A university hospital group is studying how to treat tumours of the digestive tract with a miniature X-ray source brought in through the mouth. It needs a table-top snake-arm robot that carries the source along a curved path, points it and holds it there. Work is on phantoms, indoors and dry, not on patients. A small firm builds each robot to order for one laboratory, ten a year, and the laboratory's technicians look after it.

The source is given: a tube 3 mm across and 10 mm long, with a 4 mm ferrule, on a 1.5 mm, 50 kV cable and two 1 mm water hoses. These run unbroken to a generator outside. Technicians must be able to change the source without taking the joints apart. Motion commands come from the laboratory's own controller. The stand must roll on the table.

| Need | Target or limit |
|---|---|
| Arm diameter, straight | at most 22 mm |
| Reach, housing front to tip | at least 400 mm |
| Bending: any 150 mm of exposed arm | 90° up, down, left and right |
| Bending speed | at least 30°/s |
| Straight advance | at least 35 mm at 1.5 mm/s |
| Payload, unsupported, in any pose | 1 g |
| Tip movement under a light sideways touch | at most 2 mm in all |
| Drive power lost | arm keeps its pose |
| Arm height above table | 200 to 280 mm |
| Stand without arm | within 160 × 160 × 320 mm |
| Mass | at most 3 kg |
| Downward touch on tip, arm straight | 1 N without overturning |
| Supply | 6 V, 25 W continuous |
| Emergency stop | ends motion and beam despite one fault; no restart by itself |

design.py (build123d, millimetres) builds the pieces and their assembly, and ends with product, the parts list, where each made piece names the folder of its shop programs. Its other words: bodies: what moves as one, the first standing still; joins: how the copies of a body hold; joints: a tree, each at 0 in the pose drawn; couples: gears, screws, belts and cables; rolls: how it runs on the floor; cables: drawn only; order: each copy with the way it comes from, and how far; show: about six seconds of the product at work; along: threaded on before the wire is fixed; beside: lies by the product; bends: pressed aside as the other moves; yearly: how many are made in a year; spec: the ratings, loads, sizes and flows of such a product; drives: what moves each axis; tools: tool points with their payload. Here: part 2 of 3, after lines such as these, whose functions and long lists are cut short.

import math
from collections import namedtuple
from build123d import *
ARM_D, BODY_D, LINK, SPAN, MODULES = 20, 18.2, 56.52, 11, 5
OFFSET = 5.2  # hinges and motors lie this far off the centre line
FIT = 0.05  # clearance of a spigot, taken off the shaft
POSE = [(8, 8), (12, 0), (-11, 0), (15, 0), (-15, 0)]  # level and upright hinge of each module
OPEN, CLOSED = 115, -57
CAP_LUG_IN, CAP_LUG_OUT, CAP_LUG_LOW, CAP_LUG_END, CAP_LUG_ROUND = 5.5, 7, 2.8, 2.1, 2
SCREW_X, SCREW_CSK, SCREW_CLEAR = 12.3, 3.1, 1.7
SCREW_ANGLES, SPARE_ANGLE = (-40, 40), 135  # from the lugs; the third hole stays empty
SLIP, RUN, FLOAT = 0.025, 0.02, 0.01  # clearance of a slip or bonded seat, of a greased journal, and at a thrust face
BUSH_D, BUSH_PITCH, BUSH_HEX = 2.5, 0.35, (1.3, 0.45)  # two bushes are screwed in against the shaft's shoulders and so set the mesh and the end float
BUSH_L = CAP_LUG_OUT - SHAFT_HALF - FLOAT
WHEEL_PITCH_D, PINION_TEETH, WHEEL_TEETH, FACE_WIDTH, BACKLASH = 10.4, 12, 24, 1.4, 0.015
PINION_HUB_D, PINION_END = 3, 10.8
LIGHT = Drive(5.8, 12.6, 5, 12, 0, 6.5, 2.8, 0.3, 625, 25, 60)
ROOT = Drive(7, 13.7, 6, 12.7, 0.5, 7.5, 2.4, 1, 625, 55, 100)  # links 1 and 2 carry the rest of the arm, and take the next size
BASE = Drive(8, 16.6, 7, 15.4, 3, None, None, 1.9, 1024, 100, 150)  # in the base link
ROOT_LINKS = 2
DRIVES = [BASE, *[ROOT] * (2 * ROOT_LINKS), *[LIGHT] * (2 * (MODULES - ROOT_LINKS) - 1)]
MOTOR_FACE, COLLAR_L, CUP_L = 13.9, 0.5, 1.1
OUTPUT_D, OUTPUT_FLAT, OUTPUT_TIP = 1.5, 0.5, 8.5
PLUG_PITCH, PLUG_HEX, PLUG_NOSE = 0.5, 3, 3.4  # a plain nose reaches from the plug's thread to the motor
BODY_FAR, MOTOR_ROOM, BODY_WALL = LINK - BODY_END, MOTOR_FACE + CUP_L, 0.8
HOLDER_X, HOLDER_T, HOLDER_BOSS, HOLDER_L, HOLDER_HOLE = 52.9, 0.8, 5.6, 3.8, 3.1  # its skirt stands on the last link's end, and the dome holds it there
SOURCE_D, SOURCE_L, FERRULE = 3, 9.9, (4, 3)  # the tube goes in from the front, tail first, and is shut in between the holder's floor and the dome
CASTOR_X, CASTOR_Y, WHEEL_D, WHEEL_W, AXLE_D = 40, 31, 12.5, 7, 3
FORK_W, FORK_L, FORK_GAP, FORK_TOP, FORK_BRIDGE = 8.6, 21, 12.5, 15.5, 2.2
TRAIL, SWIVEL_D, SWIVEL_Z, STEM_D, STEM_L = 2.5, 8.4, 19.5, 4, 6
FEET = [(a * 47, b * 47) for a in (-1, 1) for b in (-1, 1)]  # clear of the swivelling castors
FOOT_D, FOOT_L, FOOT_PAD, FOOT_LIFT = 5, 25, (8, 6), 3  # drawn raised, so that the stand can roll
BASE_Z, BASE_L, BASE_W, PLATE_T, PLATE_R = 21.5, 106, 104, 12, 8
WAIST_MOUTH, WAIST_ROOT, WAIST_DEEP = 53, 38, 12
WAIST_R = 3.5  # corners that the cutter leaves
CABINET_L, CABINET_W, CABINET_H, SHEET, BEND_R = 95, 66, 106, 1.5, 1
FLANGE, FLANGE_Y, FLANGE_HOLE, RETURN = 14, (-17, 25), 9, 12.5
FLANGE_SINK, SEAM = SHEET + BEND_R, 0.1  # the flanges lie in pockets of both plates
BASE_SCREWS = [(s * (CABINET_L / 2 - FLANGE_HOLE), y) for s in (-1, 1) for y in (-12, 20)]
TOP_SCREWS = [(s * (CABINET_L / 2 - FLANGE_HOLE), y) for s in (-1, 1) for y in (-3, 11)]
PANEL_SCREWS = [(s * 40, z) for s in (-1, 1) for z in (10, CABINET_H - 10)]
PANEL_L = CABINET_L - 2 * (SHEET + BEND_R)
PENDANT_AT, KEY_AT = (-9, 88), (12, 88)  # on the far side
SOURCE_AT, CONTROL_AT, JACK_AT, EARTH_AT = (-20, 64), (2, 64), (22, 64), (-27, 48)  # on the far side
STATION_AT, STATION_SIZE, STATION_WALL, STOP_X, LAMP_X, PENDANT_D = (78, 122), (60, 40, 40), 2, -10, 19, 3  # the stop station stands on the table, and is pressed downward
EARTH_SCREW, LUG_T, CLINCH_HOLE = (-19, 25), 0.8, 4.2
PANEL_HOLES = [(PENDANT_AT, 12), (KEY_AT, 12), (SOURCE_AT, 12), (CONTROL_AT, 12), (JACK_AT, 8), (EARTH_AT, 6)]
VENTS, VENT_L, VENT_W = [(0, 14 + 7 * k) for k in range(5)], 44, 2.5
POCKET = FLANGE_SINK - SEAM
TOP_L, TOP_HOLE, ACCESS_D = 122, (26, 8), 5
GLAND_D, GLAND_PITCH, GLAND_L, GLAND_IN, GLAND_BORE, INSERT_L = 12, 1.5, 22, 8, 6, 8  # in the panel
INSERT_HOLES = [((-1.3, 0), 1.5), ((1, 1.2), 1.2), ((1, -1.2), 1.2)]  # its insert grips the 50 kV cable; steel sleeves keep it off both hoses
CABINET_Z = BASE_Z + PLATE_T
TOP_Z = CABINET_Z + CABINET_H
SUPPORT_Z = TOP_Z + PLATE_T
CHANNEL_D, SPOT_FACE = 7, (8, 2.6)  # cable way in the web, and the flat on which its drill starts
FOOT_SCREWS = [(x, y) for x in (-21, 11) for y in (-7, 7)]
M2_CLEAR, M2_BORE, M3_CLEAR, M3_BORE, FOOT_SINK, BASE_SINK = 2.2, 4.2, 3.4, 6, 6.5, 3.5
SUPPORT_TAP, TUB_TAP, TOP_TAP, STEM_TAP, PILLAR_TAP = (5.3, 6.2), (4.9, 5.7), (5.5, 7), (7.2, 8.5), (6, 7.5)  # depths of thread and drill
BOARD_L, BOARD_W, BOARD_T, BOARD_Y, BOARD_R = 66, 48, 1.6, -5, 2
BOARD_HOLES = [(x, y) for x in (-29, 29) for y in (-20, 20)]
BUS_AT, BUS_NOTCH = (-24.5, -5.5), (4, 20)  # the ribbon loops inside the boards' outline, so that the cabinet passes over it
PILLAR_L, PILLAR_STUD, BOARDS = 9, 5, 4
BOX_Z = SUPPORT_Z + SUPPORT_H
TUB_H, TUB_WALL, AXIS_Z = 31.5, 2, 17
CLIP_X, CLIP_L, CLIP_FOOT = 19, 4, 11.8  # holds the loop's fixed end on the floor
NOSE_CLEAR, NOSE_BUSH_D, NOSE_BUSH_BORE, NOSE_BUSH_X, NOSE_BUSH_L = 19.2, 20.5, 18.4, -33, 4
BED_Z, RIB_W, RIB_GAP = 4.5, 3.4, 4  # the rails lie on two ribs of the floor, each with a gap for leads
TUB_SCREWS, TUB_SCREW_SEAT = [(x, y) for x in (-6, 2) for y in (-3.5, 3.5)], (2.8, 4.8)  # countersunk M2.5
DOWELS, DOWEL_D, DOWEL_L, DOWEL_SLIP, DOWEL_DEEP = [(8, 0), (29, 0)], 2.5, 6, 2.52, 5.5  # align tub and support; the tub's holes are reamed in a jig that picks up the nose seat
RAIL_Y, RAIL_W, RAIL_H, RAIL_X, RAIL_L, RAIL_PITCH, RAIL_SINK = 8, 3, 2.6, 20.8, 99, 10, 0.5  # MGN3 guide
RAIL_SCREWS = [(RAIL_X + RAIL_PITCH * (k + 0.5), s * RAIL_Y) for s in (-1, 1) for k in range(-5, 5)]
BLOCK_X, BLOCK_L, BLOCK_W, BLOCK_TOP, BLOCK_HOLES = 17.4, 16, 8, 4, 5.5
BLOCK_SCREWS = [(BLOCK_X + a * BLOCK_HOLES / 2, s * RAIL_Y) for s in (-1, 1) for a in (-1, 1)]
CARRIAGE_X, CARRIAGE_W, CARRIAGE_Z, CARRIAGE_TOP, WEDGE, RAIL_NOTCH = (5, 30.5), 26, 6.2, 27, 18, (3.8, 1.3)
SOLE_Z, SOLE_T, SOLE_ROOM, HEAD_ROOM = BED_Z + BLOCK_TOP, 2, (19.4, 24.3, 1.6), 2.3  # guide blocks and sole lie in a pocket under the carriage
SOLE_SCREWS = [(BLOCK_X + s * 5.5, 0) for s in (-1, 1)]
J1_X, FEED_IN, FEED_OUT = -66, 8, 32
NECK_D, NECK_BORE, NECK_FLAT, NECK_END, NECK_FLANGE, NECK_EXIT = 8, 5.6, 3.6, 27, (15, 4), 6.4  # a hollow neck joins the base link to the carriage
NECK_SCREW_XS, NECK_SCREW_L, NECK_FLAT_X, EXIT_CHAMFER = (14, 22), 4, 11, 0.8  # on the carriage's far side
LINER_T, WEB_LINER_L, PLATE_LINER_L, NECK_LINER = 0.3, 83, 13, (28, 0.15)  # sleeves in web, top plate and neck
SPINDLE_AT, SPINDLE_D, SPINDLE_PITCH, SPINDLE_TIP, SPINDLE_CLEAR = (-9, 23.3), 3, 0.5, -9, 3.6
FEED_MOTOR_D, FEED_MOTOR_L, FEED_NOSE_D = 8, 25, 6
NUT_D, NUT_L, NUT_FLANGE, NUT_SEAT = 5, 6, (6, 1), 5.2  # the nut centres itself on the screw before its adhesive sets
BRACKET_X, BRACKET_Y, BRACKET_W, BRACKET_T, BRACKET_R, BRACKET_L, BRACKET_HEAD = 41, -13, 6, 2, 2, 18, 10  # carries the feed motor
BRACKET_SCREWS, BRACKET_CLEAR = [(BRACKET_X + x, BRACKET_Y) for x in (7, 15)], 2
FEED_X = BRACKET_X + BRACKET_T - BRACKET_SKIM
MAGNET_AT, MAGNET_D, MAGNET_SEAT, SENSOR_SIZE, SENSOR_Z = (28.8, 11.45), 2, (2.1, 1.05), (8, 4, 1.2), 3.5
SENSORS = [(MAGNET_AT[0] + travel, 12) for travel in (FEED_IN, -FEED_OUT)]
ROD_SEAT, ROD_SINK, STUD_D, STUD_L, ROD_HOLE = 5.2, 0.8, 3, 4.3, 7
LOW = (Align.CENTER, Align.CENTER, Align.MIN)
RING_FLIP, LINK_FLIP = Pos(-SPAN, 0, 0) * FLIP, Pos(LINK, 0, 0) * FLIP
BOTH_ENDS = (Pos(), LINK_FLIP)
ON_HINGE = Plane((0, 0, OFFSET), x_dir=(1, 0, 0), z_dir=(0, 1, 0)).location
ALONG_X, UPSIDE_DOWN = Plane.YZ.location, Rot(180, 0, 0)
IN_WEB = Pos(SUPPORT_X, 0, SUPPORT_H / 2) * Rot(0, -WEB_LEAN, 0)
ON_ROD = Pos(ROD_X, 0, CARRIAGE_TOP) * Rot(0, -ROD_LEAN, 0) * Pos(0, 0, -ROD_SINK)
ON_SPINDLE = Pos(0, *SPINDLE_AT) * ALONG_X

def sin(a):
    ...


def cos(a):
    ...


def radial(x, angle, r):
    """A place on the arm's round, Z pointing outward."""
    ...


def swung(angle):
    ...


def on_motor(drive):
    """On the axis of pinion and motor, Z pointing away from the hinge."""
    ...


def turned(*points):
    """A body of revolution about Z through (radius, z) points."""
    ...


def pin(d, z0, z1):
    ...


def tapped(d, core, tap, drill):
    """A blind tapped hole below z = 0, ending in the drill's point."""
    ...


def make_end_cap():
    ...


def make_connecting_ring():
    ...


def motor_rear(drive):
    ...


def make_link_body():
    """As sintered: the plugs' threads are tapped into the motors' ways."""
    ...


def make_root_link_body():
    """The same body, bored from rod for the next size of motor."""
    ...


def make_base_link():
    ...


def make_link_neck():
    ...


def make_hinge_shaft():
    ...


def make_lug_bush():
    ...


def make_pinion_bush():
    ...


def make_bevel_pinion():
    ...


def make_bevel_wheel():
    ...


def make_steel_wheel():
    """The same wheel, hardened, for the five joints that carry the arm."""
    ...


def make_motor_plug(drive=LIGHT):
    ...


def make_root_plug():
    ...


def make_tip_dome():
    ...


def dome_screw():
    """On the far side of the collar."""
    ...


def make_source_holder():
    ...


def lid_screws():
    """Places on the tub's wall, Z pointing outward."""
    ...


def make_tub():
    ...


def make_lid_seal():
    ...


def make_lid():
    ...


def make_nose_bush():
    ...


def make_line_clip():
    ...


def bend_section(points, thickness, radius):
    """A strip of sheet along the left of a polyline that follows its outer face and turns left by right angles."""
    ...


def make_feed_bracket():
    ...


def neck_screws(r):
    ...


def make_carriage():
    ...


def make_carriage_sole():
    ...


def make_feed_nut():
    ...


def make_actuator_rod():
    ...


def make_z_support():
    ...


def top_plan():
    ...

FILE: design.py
def flange_pockets():
    with BuildSketch() as pockets:
        with Locations(*[(s * (CABINET_L - FLANGE - 0.6) / 2, sum(FLANGE_Y) / 2) for s in (-1, 1)]):
            RectangleRounded(FLANGE + 1, FLANGE_Y[1] - FLANGE_Y[0] + 4.4, 2.2)
    return pockets.sketch


def make_top_plate():
    with BuildPart() as plate:
        extrude(top_plan(), PLATE_T)
        extrude(flange_pockets(), POCKET, mode=Mode.SUBTRACT)
        with Locations((TOP_HOLE[0], 0)):
            Cylinder(TOP_HOLE[1] / 2, 3 * PLATE_T, mode=Mode.SUBTRACT)
        with Locations(*[Pos(x, y, 0) * UPSIDE_DOWN for x, y in FOOT_SCREWS]):
            CounterBoreHole(M3_CLEAR / 2, M3_BORE / 2, FOOT_SINK)
        with Locations(*[Pos(x, y, POCKET) * UPSIDE_DOWN for x, y in TOP_SCREWS]):
            add(tapped(3, 2.5, *TOP_TAP), mode=Mode.SUBTRACT)
    return plate.part


def base_plan():
    with BuildSketch() as plan:
        RectangleRounded(BASE_L, BASE_W, PLATE_R)
        for s in (-1, 1):
            edge, root = s * BASE_W / 2, s * (BASE_W / 2 - WAIST_DEEP)
            Polygon((-s * WAIST_MOUTH / 2, edge), (-s * WAIST_ROOT / 2, root), (s * WAIST_ROOT / 2, root), (s * WAIST_MOUTH / 2, edge), align=None, mode=Mode.SUBTRACT)
        fillet([v for v in plan.vertices() if abs(v.X) < WAIST_ROOT / 2 + 1], WAIST_R)
    return plan.sketch


def castors():
    return [(a * CASTOR_X, b * CASTOR_Y) for a in (-1, 1) for b in (-1, 1)]


def pillars():
    return [(x, BOARD_Y + y) for x, y in BOARD_HOLES]


def make_base_plate():
    with BuildPart() as plate:
        extrude(base_plan(), PLATE_T)
        with BuildSketch(Plane.XY.offset(PLATE_T)):
            add(flange_pockets())
        extrude(amount=-POCKET, mode=Mode.SUBTRACT)
        with Locations(*[Pos(x, y, 0) * UPSIDE_DOWN for x, y in BASE_SCREWS]):
            CounterBoreHole(M3_CLEAR / 2, M3_BORE / 2, BASE_SINK)
        with Locations(*[Pos(x, y, 0) * UPSIDE_DOWN for x, y in castors()]):
            add(tapped(STEM_D, 3.3, *STEM_TAP), mode=Mode.SUBTRACT)
        with Locations(*FEET):
            Cylinder(FOOT_D / 2, 3 * PLATE_T, mode=Mode.SUBTRACT)
        with Locations(*[(x, y, PLATE_T) for x, y in [*pillars(), EARTH_SCREW]]):
            add(tapped(3, 2.5, *PILLAR_TAP), mode=Mode.SUBTRACT)
    return plate.part


def make_cabinet():
    x, near, far = CABINET_L / 2, -CABINET_W / 2, CABINET_W / 2 - SHEET
    low, high = SEAM - FLANGE_SINK, CABINET_H - SEAM + FLANGE_SINK
    with BuildPart() as cabinet:
        with BuildSketch(Plane.XZ.offset(-sum(FLANGE_Y) / 2)):
            add(bend_section([(x - FLANGE, low), (x, low), (x, high), (x - FLANGE, high)], SHEET, BEND_R))
        extrude(amount=(FLANGE_Y[1] - FLANGE_Y[0]) / 2, both=True)
        mirror(about=Plane.YZ)
        with BuildSketch(Plane.XY.offset(SEAM)):
            add(bend_section([(RETURN - x, far), (-x, far), (-x, near), (x, near), (x, far), (x - RETURN, far)], SHEET, BEND_R))
        extrude(amount=CABINET_H - 2 * SEAM, dir=(0, 0, 1))
        with Locations(*BASE_SCREWS):
            Cylinder(CLINCH_HOLE / 2, 4 * SHEET, mode=Mode.SUBTRACT)
        with Locations(*TOP_SCREWS):
            Cylinder(ACCESS_D / 2, 4 * SHEET, mode=Mode.SUBTRACT)
            Cylinder(M3_CLEAR / 2, high, align=LOW, mode=Mode.SUBTRACT)
        with Locations(*[on_panel(at) for at in PANEL_SCREWS]):
            Cylinder(CLINCH_HOLE / 2, 6 * SHEET, mode=Mode.SUBTRACT)
    return cabinet.part


def on_panel(at):
    """A place on the service panel's outer face, Z pointing outward."""
    return Plane((at[0], CABINET_W / 2, at[1]), x_dir=(1, 0, 0), z_dir=(0, 1, 0)).location


def panel_plan():
    with BuildSketch() as plan:
        with Locations((0, CABINET_H / 2)):
            RectangleRounded(PANEL_L, CABINET_H - 1, 2)
        for at, d in PANEL_HOLES:
            with Locations(at):
                Circle(d / 2 + 0.15, mode=Mode.SUBTRACT)
        with Locations(*PANEL_SCREWS):
            Circle(M3_CLEAR / 2 + 0.1, mode=Mode.SUBTRACT)
        with Locations(*VENTS):
            SlotOverall(VENT_L, VENT_W, mode=Mode.SUBTRACT)
    return plan.sketch


def make_service_panel():
    with BuildPart() as panel:
        extrude(panel_plan(), SHEET)
    return panel.part


def board_plan():
    with BuildSketch() as plan:
        RectangleRounded(BOARD_L, BOARD_W, BOARD_R)
        with Locations((-BOARD_L / 2, BUS_AT[1])):
            RectangleRounded(2 * BUS_NOTCH[0], BUS_NOTCH[1], 1.2, mode=Mode.SUBTRACT)
    return plan.sketch


def make_driver_board():
    with BuildPart() as board:
        with BuildSketch():
            add(board_plan())
            with Locations(*BOARD_HOLES):
                Circle(1.6, mode=Mode.SUBTRACT)
        extrude(amount=BOARD_T)
    return board.part


def make_power_board():
    return make_driver_board()


# ---------------------------------------------------------------- bought units
def make_gearmotor(drive):
    step, rear, nose = MOTOR_FACE + drive.head_l, motor_rear(drive), MOTOR_FACE - COLLAR_L
    bore, collar, head = OUTPUT_D / 2 + 0.02, (PINION_HUB_D - FIT) / 2, (drive.head_d - FIT) / 2
    return turned((0, MOTOR_FACE + 2), (bore, MOTOR_FACE + 2), (bore, nose), (collar, nose), (collar, MOTOR_FACE), (head - 0.15, MOTOR_FACE), (head, MOTOR_FACE + 0.15),
                  (head, step), (drive.motor_d / 2, step), (drive.motor_d / 2, rear), (0, rear))


def make_gearmotor_shaft():
    with BuildPart() as shaft:
        add(pin(OUTPUT_D - SLIP, OUTPUT_TIP, MOTOR_FACE + 1.97))
        with Locations((OUTPUT_FLAT - SLIP / 2 + 1, 0, 0)):
            Box(2, 4, PINION_END + 0.05, align=LOW, mode=Mode.SUBTRACT)
    return shaft.part


def make_feed_motor():
    """It has a threaded nose; its shoulder is z = 0."""
    bore, nose, r = SPINDLE_D / 2 + 0.03, FEED_NOSE_D / 2, FEED_MOTOR_D / 2
    return turned((0, 2), (bore, 2), (bore, -BRACKET_T), (nose, -BRACKET_T), (nose, 0), (r, 0), (r, FEED_MOTOR_L), (0, FEED_MOTOR_L))


def make_feed_spindle():
    return pin(SPINDLE_D, SPINDLE_TIP - FEED_X, 1.97)


def make_liner(way_d, length, wall=LINER_T):
    r = way_d / 2 - 0.05
    return turned((r - wall, 0), (r, 0), (r, length), (r - wall, length))


def make_xray_tube():
    with BuildPart() as tube:
        add(pin(SOURCE_D, 0, SOURCE_L))
        fillet(tube.edges().sort_by(Axis.Z)[-1], 1.2)
        add(pin(FERRULE[0] - 2 * FIT, 0, FERRULE[1]))
    return tube.part


def make_gland_insert():
    with BuildPart() as insert:
        with BuildSketch(Plane.XY.offset(GLAND_L)):
            Circle(GLAND_BORE / 2)
            for centre, d in INSERT_HOLES:
                with Locations(centre):
                    Circle(d / 2, mode=Mode.SUBTRACT)
        extrude(amount=-INSERT_L)
    return insert.part


def make_rail():
    with BuildPart() as rail:
        Box(RAIL_L, RAIL_W, RAIL_H, align=LOW)
        with Locations(*[(0, s * RAIL_W / 2, RAIL_H - 0.8) for s in (-1, 1)]):
            Box(RAIL_L, 0.6, 0.6, mode=Mode.SUBTRACT)
        with Locations(*[(x - RAIL_X, 0) for x, y in RAIL_SCREWS if y > 0]):
            Cylinder(0.8, RAIL_H, align=LOW, mode=Mode.SUBTRACT)
    return rail.part


def make_rail_block():
    with BuildPart() as block:
        with Locations((0, 0, 1)):
            Box(BLOCK_L, BLOCK_W, BLOCK_TOP - 1, align=LOW)
        Box(BLOCK_L, RAIL_W + 0.04, RAIL_H + 0.02, align=LOW, mode=Mode.SUBTRACT)
        with Locations(*[(0, s * (RAIL_W / 2 + 0.02), RAIL_H - 0.8) for s in (-1, 1)]):
            Box(BLOCK_L, 0.56, 0.56)
        with Locations(*[(a * BLOCK_HOLES / 2, 0, RAIL_H) for a in (-1, 1)]):
            Cylinder(1, BLOCK_TOP, align=LOW, mode=Mode.SUBTRACT)
    return block.part


def make_limit_switch():
    with BuildPart() as switch:
        Box(*SENSOR_SIZE, align=LOW)
        chamfer(switch.edges().group_by(Axis.Z)[-1], 0.3)
    return switch.part


def make_castor_fork():
    axle = WHEEL_D / 2
    with BuildPart() as fork:
        with BuildSketch(Plane.XZ):
            with Locations((0, axle)):
                Circle(FORK_W / 2)
                Rectangle(FORK_W, FORK_TOP - axle, align=(Align.CENTER, Align.MIN))
        extrude(amount=FORK_L / 2, both=True)
        Box(2 * FORK_W, FORK_GAP, FORK_TOP - FORK_BRIDGE, align=LOW, mode=Mode.SUBTRACT)
        with Locations(Pos(0, 0, axle) * Rot(90, 0, 0)):
            Cylinder(AXLE_D / 2, FORK_GAP)
            for s in (-1, 1):
                add(pin(AXLE_D + 1.5, s * (WHEEL_W / 2 + 0.1), s * FORK_GAP / 2))
        with Locations((-TRAIL, 0)):
            add(pin(SWIVEL_D, FORK_TOP, SWIVEL_Z))
            add(pin(STEM_D + 0.04, FORK_TOP + 0.5, SWIVEL_Z), mode=Mode.SUBTRACT)
    return fork.part


def make_castor_stem():
    with BuildPart() as stem:
        with BuildSketch(Plane.XY.offset(SWIVEL_Z + 0.02)):
            RegularPolygon(3.5, 6, major_radius=False)
        extrude(amount=BASE_Z - SWIVEL_Z - 0.02)
        add(pin(STEM_D, FORK_TOP + 0.55, BASE_Z + STEM_L))
    return stem.part


def make_castor_wheel():
    with BuildPart() as wheel:
        Cylinder(WHEEL_D / 2, WHEEL_W)
        Hole(AXLE_D / 2 + 0.04)
    return wheel.part


def make_stand_foot():
    """A rubber pad on a stud, whose top takes a hexagon key."""
    r, height = FOOT_PAD[0] / 2, FOOT_PAD[1]
    with BuildPart() as foot:
        add(turned((0, 0), (r, 0), (r, height), (FOOT_D / 2, height), (FOOT_D / 2, height + FOOT_L), (0, height + FOOT_L)))
        with BuildSketch(Plane.XY.offset(height + FOOT_L)):
            RegularPolygon(1.25, 6, major_radius=False)
        extrude(amount=-3, mode=Mode.SUBTRACT)
    return foot.part


def panel_part(d, thread, body_d, depth, *head):
    """A switch, lamp or socket: its head in front of z = 0, its thread and body behind."""
    with BuildPart() as part:
        add(turned((0, -depth), (body_d / 2, -depth), (body_d / 2, -thread), (d / 2, -thread), (d / 2, 0), *head))
    return part.part


def make_stop_station():
    """Its cable leaves through a grip in the near wall."""
    length, width, height = STATION_SIZE
    with BuildPart() as station:
        with BuildSketch():
            RectangleRounded(length, width, 5)
        extrude(amount=height)
        with BuildSketch(Plane.XY.offset(STATION_WALL)):
            RectangleRounded(length - 2 * STATION_WALL, width - 2 * STATION_WALL, 5 - STATION_WALL)
        extrude(amount=height - 2 * STATION_WALL, mode=Mode.SUBTRACT)
        for x, d in ((STOP_X, 16), (LAMP_X, 8)):
            with Locations((x, 0, height)):
                Cylinder(d / 2, 3 * STATION_WALL, mode=Mode.SUBTRACT)
        with Locations(Pos(STOP_X, -width / 2, height / 2) * Rot(90, 0, 0)):
            add(turned((0, 0), (5, 0), (5, 3), (3, 10), (0, 10)))
            add(pin(PENDANT_D + 0.2, -STATION_WALL, 10), mode=Mode.SUBTRACT)
    return station.part


def make_stop_button():
    return panel_part(16, 11, 14, 26, (9.5, 0), (9.5, 5), (6, 5), (6, 10), (12, 10), (12, 14), (8, 17), (0, 17))


def make_key_switch():
    with BuildPart() as switch:
        add(panel_part(12, 9, 10, 20, (7.5, 0), (7, 3), (0, 3)))
        Box(1.2, 5.5, 10, mode=Mode.SUBTRACT)
    return switch.part


def make_lamp():
    return panel_part(8, 8, 6, 14, (5, 0), (5, 1.5), (2.5, 1.5), (2.5, 3), (1.2, 4.2), (0, 4.2))


def make_control_socket():
    return panel_part(12, 9, 9, 14, (7.5, 0), (7.5, 2), (6, 2), (6, 9), (4.2, 9), (4.2, 2), (0, 2))


def make_supply_jack():
    return panel_part(8, 8, 6.5, 13, (5, 0), (5, 2), (2.8, 2), (2.8, -7), (1, -7), (1, 1), (0, 1))


def make_earth_pin():
    return panel_part(6, 7, 3, 10, (5, 0), (5, 2), (3, 2), (3, 10), (2, 11), (0, 11))


def make_earth_lug():
    with BuildPart() as lug:
        add(turned((1.6, 0), (2.8, 0), (2.8, LUG_T), (1.6, LUG_T)))
        with Locations((-4.5, 0)):
            Box(5, 2.6, LUG_T, align=LOW)
    return lug.part


def make_clinch_nut():
    return turned((1.5, -0.9), (CLINCH_HOLE / 2, -0.9), (CLINCH_HOLE / 2, 0), (3.15, 0), (3.15, 1.5), (1.5, 1.5))


def make_gland():
    with BuildPart() as gland:
        add(turned((0, -GLAND_IN), (GLAND_D / 2, -GLAND_IN), (GLAND_D / 2, 5.5), (8.4, 5.5), (8.35, 16), (7.95, 17.1), (6, GLAND_L), (0, GLAND_L)))
        with BuildSketch():
            RegularPolygon(7.5, 6, major_radius=False)
        extrude(amount=3.5)
        add(pin(GLAND_BORE, -GLAND_IN, GLAND_L), mode=Mode.SUBTRACT)
    return gland.part


def make_nut(d, flats, height):
    with BuildPart() as nut:
        with BuildSketch():
            RegularPolygon(flats / 2, 6, major_radius=False)
            Circle(d / 2, mode=Mode.SUBTRACT)
        extrude(amount=height)
    return nut.part


def make_pillar():
    with BuildPart() as pillar:
        with BuildSketch():
            RegularPolygon(2.5, 6, major_radius=False)
        extrude(amount=PILLAR_L)
        add(pin(3, PILLAR_L - 6, PILLAR_L), mode=Mode.SUBTRACT)
        add(pin(3, -PILLAR_STUD, 0))
    return pillar.part


def make_screw(d, length, head, key, tip=0.12):
    """head: (radius, z) points from the shank to the top."""
    with BuildPart() as screw:
        add(turned((0, -length), (d / 2 - tip * d, -length), (d / 2, tip * d * (1 if tip < 0.3 else 2) - length), *head, (0, head[-1][1])))
        with BuildSketch(Plane.XY.offset(head[-1][1])):
            RegularPolygon(key / 2, 6, major_radius=False)
        extrude(amount=-0.55 * (head[-1][1] - head[0][1]), mode=Mode.SUBTRACT)
    return screw.part


def cap_screw(d, length):
    head, key = {2: (3.8, 1.5), 3: (5.5, 2.5)}[d]
    return make_screw(d, length, [(d / 2, 0), (head / 2, 0), (head / 2, 0.9 * d), (head / 2 - 0.08 * d, d)], key)


def button_screw(length):
    return make_screw(3, length, [(1.5, 0), (2.85, 0), (2.85, 0.25), (2.6, 0.66), (2, 1.25), (1.3, 1.65)], 2)


def countersunk_screw(length, d=1.6):
    head, key = {1.6: (3, 0.9), 2.5: (4.7, 1.5)}[d]
    return make_screw(d, length, [(d / 2, (d - head) / 2 - 0.05), (head / 2, -0.05), (head / 2, 0)], key)


def set_screw(length):
    with BuildPart() as screw:
        add(turned((0, -length), (1.14, -length), (1.5, 0.36 - length), (1.5, 0), (0, 0)))
        with BuildSketch():
            RegularPolygon(0.75, 6, major_radius=False)
        extrude(amount=-2.3, mode=Mode.SUBTRACT)
    return screw.part


# ---------------------------------------------------------------- places
def at(place, *point):
    return [round(v, 4) for v in (place * Pos(*(point or (0, 0, 0)))).position]


def way(place, *vector):
    return [round(v, 6) for v in ((place * Pos(*vector)).position - place.position).normalized()]


BOX, CABINET = Pos(0, 0, BOX_Z), Pos(0, 0, CABINET_Z)
ARM_AXIS = BOX * Pos(0, 0, AXIS_Z)
ANGLES = [a for pair in POSE for a in pair]
CAPS, RING_SIDES, LINKS = [], [], [ARM_AXIS * Pos(J1_X, 0, 0)]  # LINKS: each link as seen from its outer end
for level, upright in POSE:
    ring = LINKS[-1] * swung(level)
    inner_cap = ring * RING_FLIP * swung(-upright)
    CAPS += [LINKS[-1], inner_cap]
    RING_SIDES += [ring, ring * RING_FLIP]
    LINKS.append(inner_cap * LINK_FLIP)
RATIO, LOADED = WHEEL_TEETH / PINION_TEETH, 1 + 2 * ROOT_LINKS  # LOADED: the joints up to this one have the larger motors and steel wheels
MOTORS = [cap * on_motor(drive) for cap, drive in zip(CAPS, DRIVES)]
PINIONS = [motor * Rot(0, 0, RATIO * (drive.lean - a)) for motor, drive, a in zip(MOTORS, DRIVES, ANGLES)]
PLUGS = [motor * Pos(0, 0, motor_rear(drive)) for motor, drive in zip(MOTORS, DRIVES)]
HINGES = [side * ON_HINGE for side in RING_SIDES]
STATION = Pos(*STATION_AT, 0)
TIP = CAPS[-1] * ALONG_X
FEED = BOX * ON_SPINDLE * Pos(0, 0, FEED_X)
CAP_SCREWS = [cap * radial(SCREW_X, a, ARM_D / 2) for cap in CAPS for a in SCREW_ANGLES] + [TIP * dome_screw()]
FORKS = [Pos(x, y, 0) * Rot(0, 0, 180 * (x > 0)) * Pos(TRAIL, 0, 0) for x, y in castors()]
CLINCH_NUTS = [*[CABINET * Pos(x, y, SHEET - POCKET) for x, y in BASE_SCREWS], *[CABINET * on_panel(p) * Pos(0, 0, -2 * SHEET) * UPSIDE_DOWN for p in PANEL_SCREWS]]
BOARD_ZS = [CABINET_Z + PILLAR_L + k * (PILLAR_L + BOARD_T) for k in range(BOARDS)]

if __name__ == "__main__":
    copies = lambda piece, places: [place * piece for place in places]
    behind_panel = lambda spots, height: [CABINET * on_panel(spot) * Pos(0, 0, -SHEET - height) for spot in spots]
    assembly = Compound(children=[
        Pos(0, 0, BASE_Z) * make_base_plate(),  # Base plate-1
        *copies(make_castor_stem(), [Pos(x, y, 0) for x, y in castors()]),  # Castor stem
        *copies(make_castor_fork(), FORKS),  # Castor fork

        *copies(make_castor_wheel(), [fork * Pos(0, 0, WHEEL_D / 2) * Rot(90, 0, 0) for fork in FORKS]),  # Castor wheel
        *copies(make_stand_foot(), [Pos(x, y, FOOT_LIFT) for x, y in FEET]),  # Stand foot
        CABINET * make_cabinet(),  # Cabinet-1
        *copies(make_clinch_nut(), CLINCH_NUTS),  # Clinch nut
        CABINET * Plane.XZ.offset(-CABINET_W / 2).location * make_service_panel(),  # Service panel-1
        Pos(0, 0, TOP_Z) * make_top_plate(),  # Top plate-1
        *copies(make_gland(), [CABINET * on_panel(SOURCE_AT), CABINET * on_panel(PENDANT_AT)]),  # Cable gland
        CABINET * on_panel(SOURCE_AT) * make_gland_insert(),  # Gland insert-1
        *copies(make_nut(GLAND_D, 15, 3), behind_panel([SOURCE_AT, PENDANT_AT], 3)),  # Gland nut
        Pos(0, 0, SUPPORT_Z) * make_z_support(),  # Z support-1
        Pos(0, 0, SUPPORT_Z) * IN_WEB * Pos(0, 0, -WEB_LINER_L / 2) * make_liner(CHANNEL_D, WEB_LINER_L),  # Web liner-1
        Pos(TOP_HOLE[0], 0, SUPPORT_Z - PLATE_LINER_L) * make_liner(TOP_HOLE[1], PLATE_LINER_L),  # Plate liner-1
        *copies(cap_screw(3, 10), [Pos(x, y, BASE_Z + BASE_SINK) * UPSIDE_DOWN for x, y in BASE_SCREWS] + [Pos(x, y, TOP_Z + FOOT_SINK) * UPSIDE_DOWN for x, y in FOOT_SCREWS]),  # Stand screw
        *copies(pin(DOWEL_D, 0, DOWEL_L), [BOX * Pos(x, y, TUB_WALL - DOWEL_L) for x, y in DOWELS]),  # Dowel
        *copies(countersunk_screw(6, 2.5), [BOX * Pos(x, y, TUB_WALL) for x, y in TUB_SCREWS]),  # Tub screw
        *copies(button_screw(6), [CABINET * on_panel(p) for p in PANEL_SCREWS] + [Pos(x, y, BOARD_ZS[-1] + BOARD_T) for x, y in pillars()]
                + [Pos(x, y, TOP_Z + POCKET - SHEET) * UPSIDE_DOWN for x, y in TOP_SCREWS] + [CABINET * Pos(*EARTH_SCREW, LUG_T)]),  # Panel screw
        CABINET * Pos(*EARTH_SCREW, 0) * make_earth_lug(),  # Earth lug-1
        *copies(make_pillar(), [Pos(x, y, z - PILLAR_L) for z in BOARD_ZS for x, y in pillars()]),  # Pillar
        *copies(make_driver_board(), [Pos(0, BOARD_Y, z) for z in BOARD_ZS[:-1]]),  # Driver board
        Pos(0, BOARD_Y, BOARD_ZS[-1]) * make_power_board(),  # Power board-1
        STATION * make_stop_station(),  # Stop station-1
        STATION * Pos(STOP_X, 0, STATION_SIZE[2]) * make_stop_button(),  # Stop button-1
        STATION * Pos(LAMP_X, 0, STATION_SIZE[2]) * make_lamp(),  # Radiation lamp-1
        CABINET * on_panel(KEY_AT) * make_key_switch(),  # Key switch-1
        CABINET * on_panel(CONTROL_AT) * make_control_socket(),  # Control socket-1
        CABINET * on_panel(JACK_AT) * make_supply_jack(),  # Supply jack-1
        CABINET * on_panel(EARTH_AT) * make_earth_pin(),  # Earth pin-1
        *copies(make_nut(12, 15, 3), behind_panel([KEY_AT, CONTROL_AT], 3)),  # Panel nut M12
        *copies(make_nut(8, 11, 2.5), behind_panel([JACK_AT], 2.5)),  # Panel nut M8
        *copies(make_nut(6, 10, 3), behind_panel([EARTH_AT], 3)),  # Panel nut M6
        BOX * make_tub(),  # Tub-1
        BOX * make_lid(),  # Lid-1
        BOX * make_lid_seal(),  # Lid seal-1
        *copies(make_screw(2.2, 6.5, [(1.1, 0), (2.1, 0), (2.1, 1.05), (1.4, 1.83)], 1.3, 0.4), [BOX * p for p in lid_screws()]),  # Lid screw
        ARM_AXIS * Pos(NOSE_BUSH_X, 0, 0) * ALONG_X * make_nose_bush(),  # Nose bush-1
        BOX * make_feed_bracket(),  # Feed bracket-1
        BOX * Pos(CLIP_X, 0, TUB_WALL) * make_line_clip(),  # Line clip-1
        *copies(make_rail(), [BOX * Pos(RAIL_X, s * RAIL_Y, BED_Z) for s in (-1, 1)]),  # Rail
        *copies(make_rail_block(), [BOX * Pos(BLOCK_X, s * RAIL_Y, BED_Z) for s in (-1, 1)]),  # Rail block
        *copies(countersunk_screw(6), [BOX * Pos(x, y, RAIL_SINK) * UPSIDE_DOWN for x, y in RAIL_SCREWS + BRACKET_SCREWS]),  # Rail screw
        *copies(make_limit_switch(), [BOX * Pos(x, y, SENSOR_Z) for x, y in SENSORS]),  # Limit switch
        BOX * make_carriage(),  # Carriage-1
        BOX * Pos(0, 0, SOLE_Z) * make_carriage_sole(),  # Carriage sole-1
        *copies(cap_screw(2, 3), [BOX * Pos(x, y, SOLE_Z + SOLE_T) for x, y in BLOCK_SCREWS]),  # Block screw
        *copies(countersunk_screw(4), [BOX * Pos(x, y, SOLE_Z) * UPSIDE_DOWN for x, y in SOLE_SCREWS]),  # Sole screw
        *copies(set_screw(NECK_SCREW_L), [BOX * place for place in neck_screws(NECK_FLAT + NECK_SCREW_L)]),  # Neck screw
        BOX * Pos(*MAGNET_AT, CARRIAGE_Z + 0.05) * pin(MAGNET_D, 0, 1),  # Magnet-1
        BOX * ON_SPINDLE * Pos(0, 0, CARRIAGE_X[1]) * make_feed_nut(),  # Feed nut-1
        FEED * make_feed_motor(),  # Feed motor-1
        FEED * make_feed_spindle(),  # Feed spindle-1
        BOX * ON_ROD * make_actuator_rod(),  # Actuator rod-1
        LINKS[0] * make_base_link(),  # Base link-1
        LINKS[0] * make_link_neck(),  # Link neck-1
        ARM_AXIS * Pos(CARRIAGE_X[1] - NECK_LINER[0], 0, 0) * ALONG_X * make_liner(NECK_BORE, *NECK_LINER),  # Neck liner-1
        *copies(make_root_link_body(), LINKS[1:1 + ROOT_LINKS]),  # Root link body
        *copies(make_link_body(), LINKS[1 + ROOT_LINKS:]),  # Link body
        *copies(make_end_cap(), CAPS),  # End cap
        *copies(make_connecting_ring(), RING_SIDES[::2]),  # Connecting ring
        *copies(make_hinge_shaft(), HINGES),  # Hinge shaft
        *copies(make_steel_wheel(), HINGES[:LOADED]),  # Steel wheel
        *copies(make_bevel_wheel(), HINGES[LOADED:]),  # Bevel wheel
        *copies(make_bevel_pinion(), PINIONS),  # Bevel pinion
        *copies(make_lug_bush(), [cap * ON_HINGE * turn * Pos(0, 0, CAP_LUG_OUT - BUSH_L) for cap in CAPS for turn in (Pos(), UPSIDE_DOWN)]),  # Lug bush
        *copies(make_pinion_bush(), MOTORS),  # Pinion bush
        MOTORS[0] * make_gearmotor(BASE),  # Base gearmotor-1
        PINIONS[0] * make_gearmotor_shaft(),  # Base gearmotor shaft-1
        *copies(make_gearmotor(ROOT), MOTORS[1:LOADED]),  # Root gearmotor
        *copies(make_gearmotor_shaft(), PINIONS[1:LOADED]),  # Root gearmotor shaft
        *copies(make_gearmotor(LIGHT), MOTORS[LOADED:]),  # Gearmotor
        *copies(make_gearmotor_shaft(), PINIONS[LOADED:]),  # Gearmotor shaft
        *copies(make_root_plug(), PLUGS[1:LOADED]),  # Root plug
        *copies(make_motor_plug(), PLUGS[LOADED:]),  # Motor plug
        *copies(countersunk_screw(3), CAP_SCREWS[:2 * LOADED]),  # Short screw
        *copies(countersunk_screw(4), CAP_SCREWS[2 * LOADED:]),  # Cap screw
        TIP * make_tip_dome(),  # Tip dome-1
        TIP * Pos(0, 0, HOLDER_X) * make_source_holder(),  # Source holder-1
        TIP * Pos(0, 0, HOLDER_X + HOLDER_T) * make_xray_tube(),  # X-ray tube-1
    ])


# ---------------------------------------------------------------- product
def names(piece, *numbers):
    return [f"{piece}-{n}" for n in numbers]


def put(copies, origin=None, travel=15):
    step = {"put": [copies] if isinstance(copies, str) else list(copies)}
    return step if origin is None else {**step, "from": origin, "travel": travel}


def thread(male, d, pitch, start, end):
    """A thread between two places or two heights on Z."""
    point = lambda p: at(p) if isinstance(p, Location) else [0, 0, p]
    return {"male": male, "d": d, "pitch": pitch, "from": point(start), "to": point(end)}


def made(material, finish, **more):
    return {"material": material, "finish": finish, **more}


def bought(name, material, finish, grams, *threads):
    return {"bought": name, "material": material, "finish": finish, "grams": grams, **({"threads": list(threads)} if threads else {})}


JOINTS = range(1, 2 * MODULES + 1)
UP, DOWN, FAR, FRONT, REAR = [0, 0, 1], [0, 0, -1], [0, 1, 0], [-1, 0, 0], [1, 0, 0]
STAND_PAINT, ARM_GREY = "#aeb3cf paint", "#666668 plastic"
link_body = lambda k: f"link {k}" if k else "carriage"
cap_body, ring_body = lambda n: link_body(n // 2), lambda n: f"ring {(n + 1) // 2}"
GEARMOTOR, ROOT_GEARMOTOR, BASE_GEARMOTOR = [f"brushless gear motor {drive.head_d} mm, 6 V {watts} W, planetary {drive.ratio}:1, {drive.rated} mN m rated, {drive.peak} peak, with Hall sensors and lead"
                                             for drive, watts in ((LIGHT, 0.4), (ROOT, 0.7), (BASE, 1))]
STOP_STATION = "stop station with latching emergency stop button 16 mm, 2 NC, 24 V 3 A, and LED lamp 6 V 20 mA"
FEED_GEARMOTOR = "brushless spindle gear motor 8 mm, 6 V 1 W, 64:1, with Hall sensors, lead screw M3x0.5 and nut"
GUIDE, CASTOR, STEEL = "miniature linear guide MGN3H, rail 99", "swivel castor 12.5 mm with M4 stem", "stainless steel 304"
plug_threads = lambda drive: [thread(False, drive.plug_d, PLUG_PITCH, *[end * on_motor(drive) * Pos(0, 0, x) for x in (BODY_FAR, LINK - MOTOR_FACE)]) for end in BOTH_ENDS]

made_pieces = {
    "End cap": made("aluminium 6061-T6", "#707072 anodised", threads=[thread(False, BUSH_D, BUSH_PITCH, Pos(0, s * CAP_LUG_IN, OFFSET), Pos(0, s * CAP_LUG_OUT, OFFSET)) for s in (-1, 1)]),
    "Connecting ring": made("aluminium 7075-T6", "#a2a2a4 anodised"),
    "Link body": made("PA12", ARM_GREY, threads=plug_threads(LIGHT)),
    "Root link body": made("PEEK", ARM_GREY, threads=plug_threads(ROOT)),  # bears the steady load on bush seats and screws
    "Base link": made("aluminium 6061-T6", "#666668 anodised"),
    "Hinge shaft": made("stainless steel 420", "stainless steel"),
    "Bevel pinion": made("stainless steel 420", "stainless steel"),
    "Bevel wheel": made("aluminium 7075-T6", "#77777a anodised"),
    "Lug bush": made("phosphor bronze", "bronze", threads=[thread(True, BUSH_D, BUSH_PITCH, 0, BUSH_L)]),
    "Root plug": made("ABS", "black plastic", threads=[thread(True, ROOT.plug_d, PLUG_PITCH, PLUG_NOSE, PLUG_NOSE + ROOT.plug_l)]),
    "Motor plug": made("ABS", "black plastic", threads=[thread(True, LIGHT.plug_d, PLUG_PITCH, PLUG_NOSE, PLUG_NOSE + LIGHT.plug_l)]),
    "Link neck": made("stainless steel 303", "stainless steel"),
    "Tip dome": made("ABS", ARM_GREY),
    "Source holder": made("ABS", "#ece4cf plastic"),
    "Tub": made("PA12", STAND_PAINT),
    "Lid": made("PA12", STAND_PAINT),
    "Nose bush": made("ABS", ARM_GREY),
    "Feed bracket": made("aluminium 5052-H32", "aluminium"),
    "Carriage": made("aluminium 6061-T6", "aluminium", threads=[thread(False, STUD_D, 0.5, ON_ROD, ON_ROD * Pos(0, 0, -STUD_L))]),
    "Actuator rod": made("stainless steel 303", "stainless steel", threads=[thread(True, STUD_D, 0.5, -0.9, -STUD_L)]),
    "Z support": made("aluminium 6061-T6", STAND_PAINT),
    "Top plate": made("aluminium 6061-T6", STAND_PAINT),
    "Base plate": made("mild steel S235", STAND_PAINT),
    "Cabinet": made("steel DC01", STAND_PAINT),
    "Service panel": made("steel DC01", STAND_PAINT),
    "Driver board": made("FR4", "green plastic"),
    "Power board": made("FR4", "green plastic"),
    "Steel wheel": made("stainless steel 420", "#77777a steel"),
    "Pinion bush": made("phosphor bronze", "bronze"),
    "Carriage sole": made("aluminium 5052-H32", "aluminium"),
    "Line clip": made("PA12", "white plastic"),
    "Lid seal": made("rubber EPDM", "#aeb3cf plastic", flexible=True),
}
bought_pieces = {
    "Gearmotor": bought(GEARMOTOR, STEEL, "steel", 2.4),
    "Gearmotor shaft": bought(GEARMOTOR, STEEL, "steel", 0.1),
    "Root gearmotor": bought(ROOT_GEARMOTOR, STEEL, "steel", 3.7),
    "Root gearmotor shaft": bought(ROOT_GEARMOTOR, "stainless steel 420", "steel", 0.1),
    "Base gearmotor": bought(BASE_GEARMOTOR, STEEL, "steel", 6),
    "Base gearmotor shaft": bought(BASE_GEARMOTOR, "stainless steel 420", "steel", 0.1),
    "Gland insert": bought("three-hole insert for gland M12, two holes with steel sleeves", "rubber NBR", "black rubber", 0.3),
    "Dowel": {"bought": "ISO2338 2.5x6"},
    "Feed motor": bought(FEED_GEARMOTOR, STEEL, "steel", 8, thread(True, FEED_NOSE_D, 0.5, 0, -BRACKET_T)),
    "Feed spindle": bought(FEED_GEARMOTOR, STEEL, "steel", 2.5, thread(True, SPINDLE_D, SPINDLE_PITCH, -BRACKET_T - 0.2, SPINDLE_TIP - FEED_X)),
    "Feed nut": bought(FEED_GEARMOTOR, "phosphor bronze", "bronze", 0.8, thread(False, SPINDLE_D, SPINDLE_PITCH, -NUT_L, NUT_FLANGE[1])),
    "X-ray tube": bought("miniature X-ray tube 2.2 mm, 50 kV 0.3 mA, in a 3 mm water jacket, on its screened 1.5 mm cable, which ends in a 2 mm contact pin, and two plain 1 mm hoses", "ceramic", "white plastic", 0.25),
    "Web liner": bought("nylon sleeving, thin wall, 6.3x0.3", "PA12", "white plastic", 0.53),
    "Plate liner": bought("nylon sleeving, thin wall, 7.3x0.3", "PA12", "white plastic", 0.1),
    "Neck liner": bought("nylon sleeving, thin wall, 5.2x0.15", "PA12", "white plastic", 0.07),
    "Rail": bought(GUIDE, STEEL, "steel", 4.5, *[thread(False, 1.6, 0.35, Pos(x - RAIL_X, 0, 0), Pos(x - RAIL_X, 0, RAIL_H)) for x, y in RAIL_SCREWS if y > 0]),
    "Rail block": bought(GUIDE, STEEL, "steel", 2, *[thread(False, 2, 0.4, Pos(a * BLOCK_HOLES / 2, 0, BLOCK_TOP), Pos(a * BLOCK_HOLES / 2, 0, RAIL_H)) for a in (-1, 1)]),
    "Limit switch": bought("flat Hall limit sensor, 3.3 V", "ABS", "black plastic", 0.1),
    "Magnet": {"bought": "MAGNET 2x1"},
    "Castor stem": bought(CASTOR, STEEL, "steel", 1.6, thread(True, STEM_D, 0.7, BASE_Z, BASE_Z + STEM_L)),
    "Castor fork": bought(CASTOR, "zinc", STAND_PAINT, 9.5),
    "Castor wheel": bought(CASTOR, "PA6", "#b9bdd6 plastic", 1),
    "Stand foot": bought("levelling foot M5x25, rubber pad 8 mm, hexagon socket in the stud's end", STEEL, "black rubber", 4, thread(True, FOOT_D, 0.8, FOOT_PAD[1], FOOT_PAD[1] + FOOT_L)),
    "Stop station": bought(STOP_STATION, "ABS", "yellow plastic", 28),
    "Stop button": bought(STOP_STATION, "PA6", "red plastic", 15),
    "Radiation lamp": bought(STOP_STATION, "PC", "orange plastic", 2),
    "Key switch": bought("key switch 12 mm, off, on and sprung start, 24 V 1 A", "zinc", "chrome", 12, thread(True, 12, 1, 0, -9)),
    "Control socket": bought("M12 panel socket, 8 pins", "brass", "nickel", 12, thread(True, 12, 1, 0, -9)),
    "Supply jack": bought("DC panel socket 5.5x2.1, 6 V 5 A", "brass", "nickel", 4, thread(True, 8, 0.75, 0, -8)),
    "Earth pin": bought("equipotential earth pin M6, DIN 42801", "brass", "nickel", 5, thread(True, 6, 1, 0, -7)),
    "Earth lug": bought("solder lug M3", "brass", "tin", 0.2),
    "Cable gland": {"bought": "GLAND M12"},
    "Clinch nut": {"bought": "CLINCH M3"},
    "Panel nut M6": {"bought": "ISO4035 M6"},
    "Gland nut": bought("gland lock nut M12x1.5", "brass", "nickel", 2, thread(False, GLAND_D, GLAND_PITCH, 0, 3)),
    "Panel nut M12": bought("panel nut M12x1", "brass", "nickel", 2, thread(False, 12, 1, 0, 3)),
    "Panel nut M8": bought("panel nut M8x0.75", "brass", "nickel", 1.1, thread(False, 8, 0.75, 0, 2.5)),
    "Pillar": bought("hexagon pillar M3x9, male and female", "brass", "brass", 1.6, thread(True, 3, 0.5, 0, -PILLAR_STUD), thread(False, 3, 0.5, PILLAR_L, PILLAR_L - 6)),
    "Cap screw": bought("countersunk thread-forming screw for plastics 1.6x4, blackened", STEEL, "#4a4a4c paint", 0.06, thread(True, 1.6, -0.5, -0.75, -4)),
    "Short screw": bought("countersunk screw M1.6x3, DIN 965, blackened", STEEL, "#4a4a4c paint", 0.047, thread(True, 1.6, 0.35, -0.75, -3)),
    "Sole screw": bought("countersunk screw M1.6x4, DIN 965", STEEL, "stainless steel", 0.06, thread(True, 1.6, 0.35, -0.75, -4)),
    "Rail screw": bought("countersunk screw M1.6x6, DIN 965", STEEL, "stainless steel", 0.09, thread(True, 1.6, 0.35, -0.75, -6)),
    "Tub screw": bought("countersunk screw M2.5x6, DIN 965", STEEL, "stainless steel", 0.25, thread(True, 2.5, 0.45, -1.15, -6)),
    "Stand screw": {"bought": "ISO4762 M3x10"},
    "Block screw": {"bought": "ISO4762 M2x3"},
    "Neck screw": {"bought": "ISO4026 M3x4"},
    "Panel screw": {"bought": "ISO7380 M3x6"},
    "Lid screw": {"bought": "TAPPING 2.2x6.5"},
}

pair = lambda piece, n: names(piece, 2 * n - 1, 2 * n)
of_joint = lambda n, base, root, light: f"{base}-1" if n == 1 else f"{root}-{n - 1}" if n <= LOADED else f"{light}-{n - LOADED}"
cap_screws = lambda n: pair("Short screw", n) if n <= LOADED else pair("Cap screw", n - LOADED)
DOME_SCREW = f"Cap screw-{len(CAP_SCREWS) - 2 * LOADED}"
motor_case = lambda n: of_joint(n, "Base gearmotor", "Root gearmotor", "Gearmotor")
motor_shaft = lambda n: of_joint(n, "Base gearmotor shaft", "Root gearmotor shaft", "Gearmotor shaft")
motor_plug = lambda n: of_joint(n, None, "Root plug", "Motor plug")
housing = lambda k: "Base link-1" if k == 0 else f"Root link body-{k}" if k <= ROOT_LINKS else f"Link body-{k - ROOT_LINKS}"
wheel = lambda n: f"Steel wheel-{n}" if n <= LOADED else f"Bevel wheel-{n - LOADED}"
bearing, pinion = lambda n: f"Pinion bush-{n}", lambda n: f"Bevel pinion-{n}"

bodies = {"frame": ["Base plate-1"],
          "carriage": ["Carriage-1", "Carriage sole-1", "Base link-1", "Link neck-1", "Neck liner-1", "Feed nut-1", "Magnet-1", "Actuator rod-1", *names("Rail block", 1, 2),
                       *names("Block screw", 1, 2, 3, 4), *names("Sole screw", 1, 2), *names("Neck screw", 1, 2)],
          "feed spindle": ["Feed spindle-1"],
          **{f"ring {k}": [f"Connecting ring-{k}"] for k in range(1, MODULES + 1)},
          **{f"link {k}": [housing(k)] for k in range(1, MODULES + 1)},
          **{f"pinion {n}": [pinion(n), motor_shaft(n)] for n in JOINTS},
          **{f"swivel {k}": [f"Castor fork-{k}"] for k in range(1, 5)},
          **{f"castor {k}": [f"Castor wheel-{k}"] for k in range(1, 5)}}
bodies[f"link {MODULES}"] += ["Tip dome-1", "Source holder-1", "X-ray tube-1", DOME_SCREW]
# Teeth, journals and bushes run in a medical PFPE grease.
# A wheel goes on its ring dry, over a locating pin that the shaft pushes out. A wicking adhesive is then run into its seams, clear of the journals.
# Each gearhead is bonded in its cup with an adhesive that lets go when warmed.
joins = [*[[f"Clinch nut-{k}", "Cabinet-1", "press"] for k in range(1, len(CLINCH_NUTS) + 1)],
         ["Feed nut-1", "Carriage-1", "glue"], ["Magnet-1", "Carriage-1", "glue"], ["Link neck-1", "Base link-1", "glue"], ["Lid seal-1", "Lid-1", "glue"],
         *[[piece, "Tub-1", "glue"] for piece in ("Nose bush-1", "Line clip-1", *names("Limit switch", 1, 2))],
         ["Web liner-1", "Z support-1", "glue"], ["Plate liner-1", "Top plate-1", "glue"], ["Neck liner-1", "Link neck-1", "glue"], ["Gland insert-1", "Cable gland-1", "press"],
         *[[dowel, "Z support-1", "press"] for dowel in names("Dowel", 1, 2)]]
joints = [{"name": "feed", "type": "slide", "on": "frame", "moves": "carriage", "at": at(ARM_AXIS, BLOCK_X, 0, 0), "axis": FRONT, "range": [-FEED_IN, FEED_OUT]},
          {"name": "feed spindle", "type": "hinge", "on": "frame", "moves": "feed spindle", "at": at(FEED), "axis": REAR}]
couples = [{"follows": "feed spindle", "drive": "feed", "ratio": -360 / SPINDLE_PITCH, "between": ["Feed spindle-1", "Feed nut-1"], "unit": True}]
# Level and unsupported, the arm asks 0.124 N m of J1, 0.08 of J3, 0.04 of J5 and 0.017 of J7; raised and swung out sideways, up to 0.12 of J2, 0.07 of J4 and 0.04 of J6.
# When it is swung out, J2 works over its rated torque and under its peak, and J6 comes to its rated torque with lines and payload.
MOTOR_RPM, BEVEL_PASSES = 15000, 0.82  # the share of the torque that the bevel pair passes, after the friction of teeth, bushes and journals
drives = [{"joint": "feed", "by": ["Feed motor-1", "Feed spindle-1"], "rated": 10, "peak": 25, "speed": 2, "brake": False}]
for n, cap, motor, drive, angle in zip(JOINTS, CAPS, MOTORS, DRIVES, ANGLES):
    bodies[cap_body(n)] += [f"End cap-{n}", motor_case(n), bearing(n), *cap_screws(n), *pair("Lug bush", n), *[motor_plug(n)] * (n > 1)]
    bodies[ring_body(n)] += [f"Hinge shaft-{n}", wheel(n)]
    joins += [[a, b, "glue"] for a, b in ((bearing(n), housing(n // 2)), (motor_case(n), housing(n // 2)), (wheel(n), f"Connecting ring-{(n + 1) // 2}"))]
    joins += [[pinion(n), motor_shaft(n), "glue"]] * (n <= LOADED)  # the other pinions only slide on their motors' flats
    joins += [[bush, f"End cap-{n}", "glue"] for bush in pair("Lug bush", n)]  # threadlocker keeps their setting
    on, moves, sense = (cap_body(n), ring_body(n), 1) if n % 2 else (ring_body(n), cap_body(n), -1)
    joints += [{"name": f"J{n}", "type": "hinge", "on": on, "moves": moves, "at": at(cap * ON_HINGE), "axis": way(cap, 0, sense, 0), "range": [CLOSED - angle, OPEN - angle]},
               {"name": f"pinion {n}", "type": "hinge", "on": cap_body(n), "moves": f"pinion {n}", "at": at(motor, 0, 0, OUTPUT_TIP), "axis": way(motor, *UP)}]
    couples.append({"follows": f"pinion {n}", "drive": f"J{n}", "ratio": -RATIO, "between": [pinion(n), wheel(n)]})
    rated, peak = [round(torque * RATIO * BEVEL_PASSES / 1000, 3) for torque in (drive.rated, drive.peak)]
    drives.append({"joint": f"J{n}", "by": [motor_case(n), motor_shaft(n)], "rated": rated, "peak": peak, "speed": round(6 * MOTOR_RPM / drive.ratio / RATIO), "brake": False})
for k, fork in enumerate(FORKS, 1):
    joints += [{"name": f"swivel {k}", "type": "hinge", "on": "frame", "moves": f"swivel {k}", "at": at(fork, -TRAIL, 0, SWIVEL_Z), "axis": UP},
               {"name": f"castor {k}", "type": "hinge", "on": f"swivel {k}", "moves": f"castor {k}", "at": at(fork, 0, 0, WHEEL_D / 2), "axis": FAR}]


def cap_steps(n):
    out = way(MOTORS[n - 1], *DOWN)
    return [put(pinion(n), out, 10), put(f"End cap-{n}", way(CAPS[n - 1], *FRONT), 15), *[put(s, way(p, 0, 0, 1), 5) for s, p in zip(cap_screws(n), CAP_SCREWS[2 * n - 2:])]]


def motor_steps(n):
    """The motor goes in head first, with its lead standing out through the slit into the window."""
    back = way(MOTORS[n - 1], *UP)
    return [put(bearing(n), way(MOTORS[n - 1], *DOWN), 6), put([motor_case(n), motor_shaft(n)], back, 40 if n > 1 else 65), *[put(motor_plug(n), back, 12)] * (n > 1)]


def link_steps(k):
    ends = [n for n in (2 * k, 2 * k + 1) if n in JOINTS]
    return [put(housing(k)), *[step for steps in (motor_steps, cap_steps) for n in ends for step in steps(n)]]


def hinge_steps(n):
    side = RING_SIDES[n - 1]
    return [put(f"Hinge shaft-{n}", way(side, 0, -1, 0), 16), *[put(bush, way(side, 0, s, 0), 4) for bush, s in zip(pair("Lug bush", n), (1, -1))]]


order = [
    put("Base plate-1"),
    *[step for k, board in enumerate([*names("Driver board", 1, 2, 3), "Power board-1"]) for step in (put(names("Pillar", *range(4 * k + 1, 4 * k + 5)), UP), put(board, UP))],
    put("Earth lug-1", UP), put(names("Panel screw", 5, 6, 7, 8, 13), UP),
    {"group": "cabinet", "steps": [put("Cabinet-1"), *[{"put": [f"Clinch nut-{k}"], "path": [[3 * v for v in way(p, 0, 0, 1)], [-math.copysign(12, p.position.X), 0, 0], [0, 70, 0]]}
                                                       for k, p in enumerate(CLINCH_NUTS, 1)]]},
    {"group": "column", "steps": [put("Top plate-1"), put("Z support-1", UP), put("Web liner-1", way(IN_WEB, 0, 0, 1), 90), put(names("Stand screw", 5, 6, 7, 8), DOWN), put("@cabinet", DOWN),
                                  *[{"put": names("Panel screw", k, k + 1), "path": [[0, 0, -10], [12 * s, 0, 0], [0, 70, 0]]} for k, s in ((9, 1), (11, -1))],
                                  put("Plate liner-1", DOWN, 130)]},
    put("@column", UP, 60), put(names("Stand screw", 1, 2, 3, 4), DOWN),
    *[put([f"Castor stem-{k}", f"Castor fork-{k}", f"Castor wheel-{k}"], DOWN, 10) for k in range(1, 5)],
    put(names("Stand foot", 1, 2, 3, 4), DOWN),
    {"group": "carriage", "steps": [put("Carriage-1"), put("Feed nut-1", REAR, 10), put("Magnet-1", DOWN, 5)]},
    {"group": "slide", "steps": [put("Carriage sole-1"), *[put([f"Rail-{k}", f"Rail block-{k}"], DOWN) for k in (1, 2)], put(names("Block screw", 1, 2, 3, 4), UP, 6),
                                 put("@carriage", UP), put(names("Sole screw", 1, 2), DOWN, 8)]},
    {"group": "feed drive", "steps": [put("Feed bracket-1"), put(["Feed motor-1", "Feed spindle-1"], REAR, 60)]},
    {"group": "feed", "steps": [put("@slide"), put("@feed drive", REAR, 85)]},
    {"group": "tub", "steps": [put("Tub-1"), {"put": ["Nose bush-1"], "path": [[12, 0, 0], [0, 0, 30]]}, put([*names("Limit switch", 1, 2), "Line clip-1"], UP, 35),
                               put("@feed", UP, 35), put(names("Rail screw", *range(1, len(RAIL_SCREWS + BRACKET_SCREWS) + 1)), DOWN, 8)]},
    put(names("Dowel", 1, 2), UP), put("@tub", UP), put(names("Tub screw", 1, 2, 3, 4), UP, 35),
    {"group": "base link", "steps": [*link_steps(0), put("Link neck-1", REAR, 8), put("Neck liner-1", REAR, 30)]},
    put("@base link", FRONT, 75), put(names("Neck screw", 1, 2), FAR, 20),
]
for k in range(1, MODULES + 1):
    n = 2 * k - 1
    order += [{"group": f"ring {k}", "steps": [put(f"Connecting ring-{k}"), *[put(wheel(j), way(RING_SIDES[j - 1], *REAR)) for j in (n, n + 1)]]},
              put(f"@ring {k}", way(CAPS[n - 1], -1, 0, 0)), *hinge_steps(n), {"group": f"link {k}", "steps": link_steps(k)}, put(f"@link {k}", way(CAPS[n], 1, 0, 0)), *hinge_steps(n + 1)]
order += [
    *[put(piece, way(TIP, 0, 0, 1), 30) for piece in ("Source holder-1", "X-ray tube-1", "Tip dome-1")], put(DOME_SCREW, way(CAP_SCREWS[-1], 0, 0, 1), 5),
    {"group": "panel", "steps": [put("Service panel-1"), put(["Key switch-1", *names("Cable gland", 1, 2), "Control socket-1", "Supply jack-1", "Earth pin-1"], FAR, 30), put("Gland insert-1", FAR),
                                 put([*names("Gland nut", 1, 2), *names("Panel nut M12", 1, 2), "Panel nut M8-1", "Panel nut M6-1"], [0, -1, 0], 30)]},
    put("@panel", FAR, 35), put(names("Panel screw", 1, 2, 3, 4), FAR),
    {"group": "lid", "steps": [put("Lid-1"), put("Lid seal-1", UP, 5)]},
    put("@lid", UP, 20), *[put(f"Lid screw-{k}", way(p, 0, 0, 1)) for k, p in enumerate(lid_screws(), 1)], put("Actuator rod-1", way(ON_ROD, 0, 0, 1), 25),
    put(["Stop station-1", "Stop button-1", "Radiation lamp-1"], UP),
]

# Supply: 6 V, 5 A from a medical adapter, through the supply jack and a 5 A fuse on the power board.
# Logic rail: 6 V, 0.4 A, always on, behind a 0.63 A fuse; each driver board makes its own 3.3 V.
# Control rail: 6 V, 0.32 A, behind a 0.5 A fuse: key, stop station, relay coils and lamp.
# Motor rail: 6 V, laid out for 2 A at rated and 3.9 A at peak torque, through two force-guided relays in series and a soft start.
#   One contact of the stop button breaks the first relay's plus, the other the second's minus. The key starts them only if both have dropped, so a welded contact or a bridged core blocks the restart.
#   The generator's interlock runs from the control socket through both relays, so stop, key, fuse or supply each end the beam. The drivers read the stop and the rail too.
# When the rail drops, a resistor loads it. The joints have no brake; the friction of their gearheads is relied on to hold them, which is an estimate.
# Each channel has a resettable fuse, and measures its current and limits it to its own gearhead's peak torque: 0.25 A at J1, 0.21 A at J2 to J5, 0.16 A at J6 to J10, and 0.3 A at the feed.
#   Driver board 1: J1 to J5. Board 2: J6 to J9, the feed and both limit switches. Board 3: J10. Each motor's Hall sensors have an input beside its channel.
#   They commutate it and count its travel: 768 a mm from the feed's limit switch, and 21 a degree (34 at J1) from the straight fixture in which the arm is zeroed.
# The bus ribbon takes both rails, the stop and RS-485 from the power board to the drivers; the controller outside plugs into the control socket.
# Each motor's own FEP-jacketed lead runs unbroken to its driver. Once it is drawn in, the keyed plug of its phases is pressed on.
#   The five sensor cores are too fine for a plug's slots: they are soldered, under a sleeve, to the flat AWG 36 tail of theirs.
# Source: 50 kV, 0.3 mA and 25 ml of water a minute from a generator outside, where the cable's contact pin and both hose ends push into their sockets.
#   It is changed from the tip: dome off, gland eased; the old tail pulls in a cord, and that the new tail. The lines are drawn as far as the gland's mouth.
#   The screen is earthed at the generator and returns the current. A contact of the generator lights the lamp.
# Earth: the pin on the panel has its own lead and screw in the base; the stand's screws bear on bare metal and bond the other plates.
# Slack: the lines are heat-set to a wave in each link's window, which stores 12 mm in links 1 and 2 and 16 in the others, and springs back when a joint straightens.
#   They pass loose through each ring, and move in toward a hinge as it bends, so that it draws 7 mm at +115 degrees and gives back 4 at -57. The waves hold 74 for the 70 that all ten can draw.
#   The feed's 40 mm roll off a loop of their own behind the carriage. No flexing bend is under 3.5 diameters, and from the clip on the floor to the boards nothing moves.
LEAD_D, HALL_D, SENSE_D, SUPPLY_D, HV_D, HOSE_D = 0.85, 0.5, 0.65, 1.7, 1.5, 1  # a motor's three cores of AWG 36 with five of AWG 42, those five alone, a sensor's lead, one core of AWG 20
round_slot = lambda r, a: (r * cos(a), r * sin(a))  # places in the bundle, round the 50 kV cable
HOSE_SLOTS = [round_slot(1.38, a) for a in (90, 250)]
LEAD_SLOTS = [*[round_slot(2.1, a) for a in (230, 70, 310, 110, 270)], *[round_slot(1.38, a) for a in (170, 10, 210, 330, 130, 50, 290)]]
CHANNEL_OF = {**{n: (0, n - 1) for n in range(1, 6)}, **{n: (1, n - 6) for n in range(6, 10)}, 10: (2, 0), "feed": (1, 4)}

RING_WAY, LEAD_BEND = 3.6, 3  # the bundle's place in a ring, and the radius at which a lead leaves its motor


def via(body, place, point, heading):
    return [body, at(place, *point), way(place, *heading)]


def cable(d, finish, *runs):
    return {"d": d, "finish": finish, "through": [point for run in runs for point in run]}


def bent(place, r, *angles):
    """Places on the bundle's centre line, X along it: the start, and the end of each bend toward Y."""
    places = [place]
    for angle in angles:
        side = math.copysign(r, angle)
        places.append(places[-1] * Pos(0, side, 0) * Rot(0, 0, angle) * Pos(0, -side, 0))
    return places
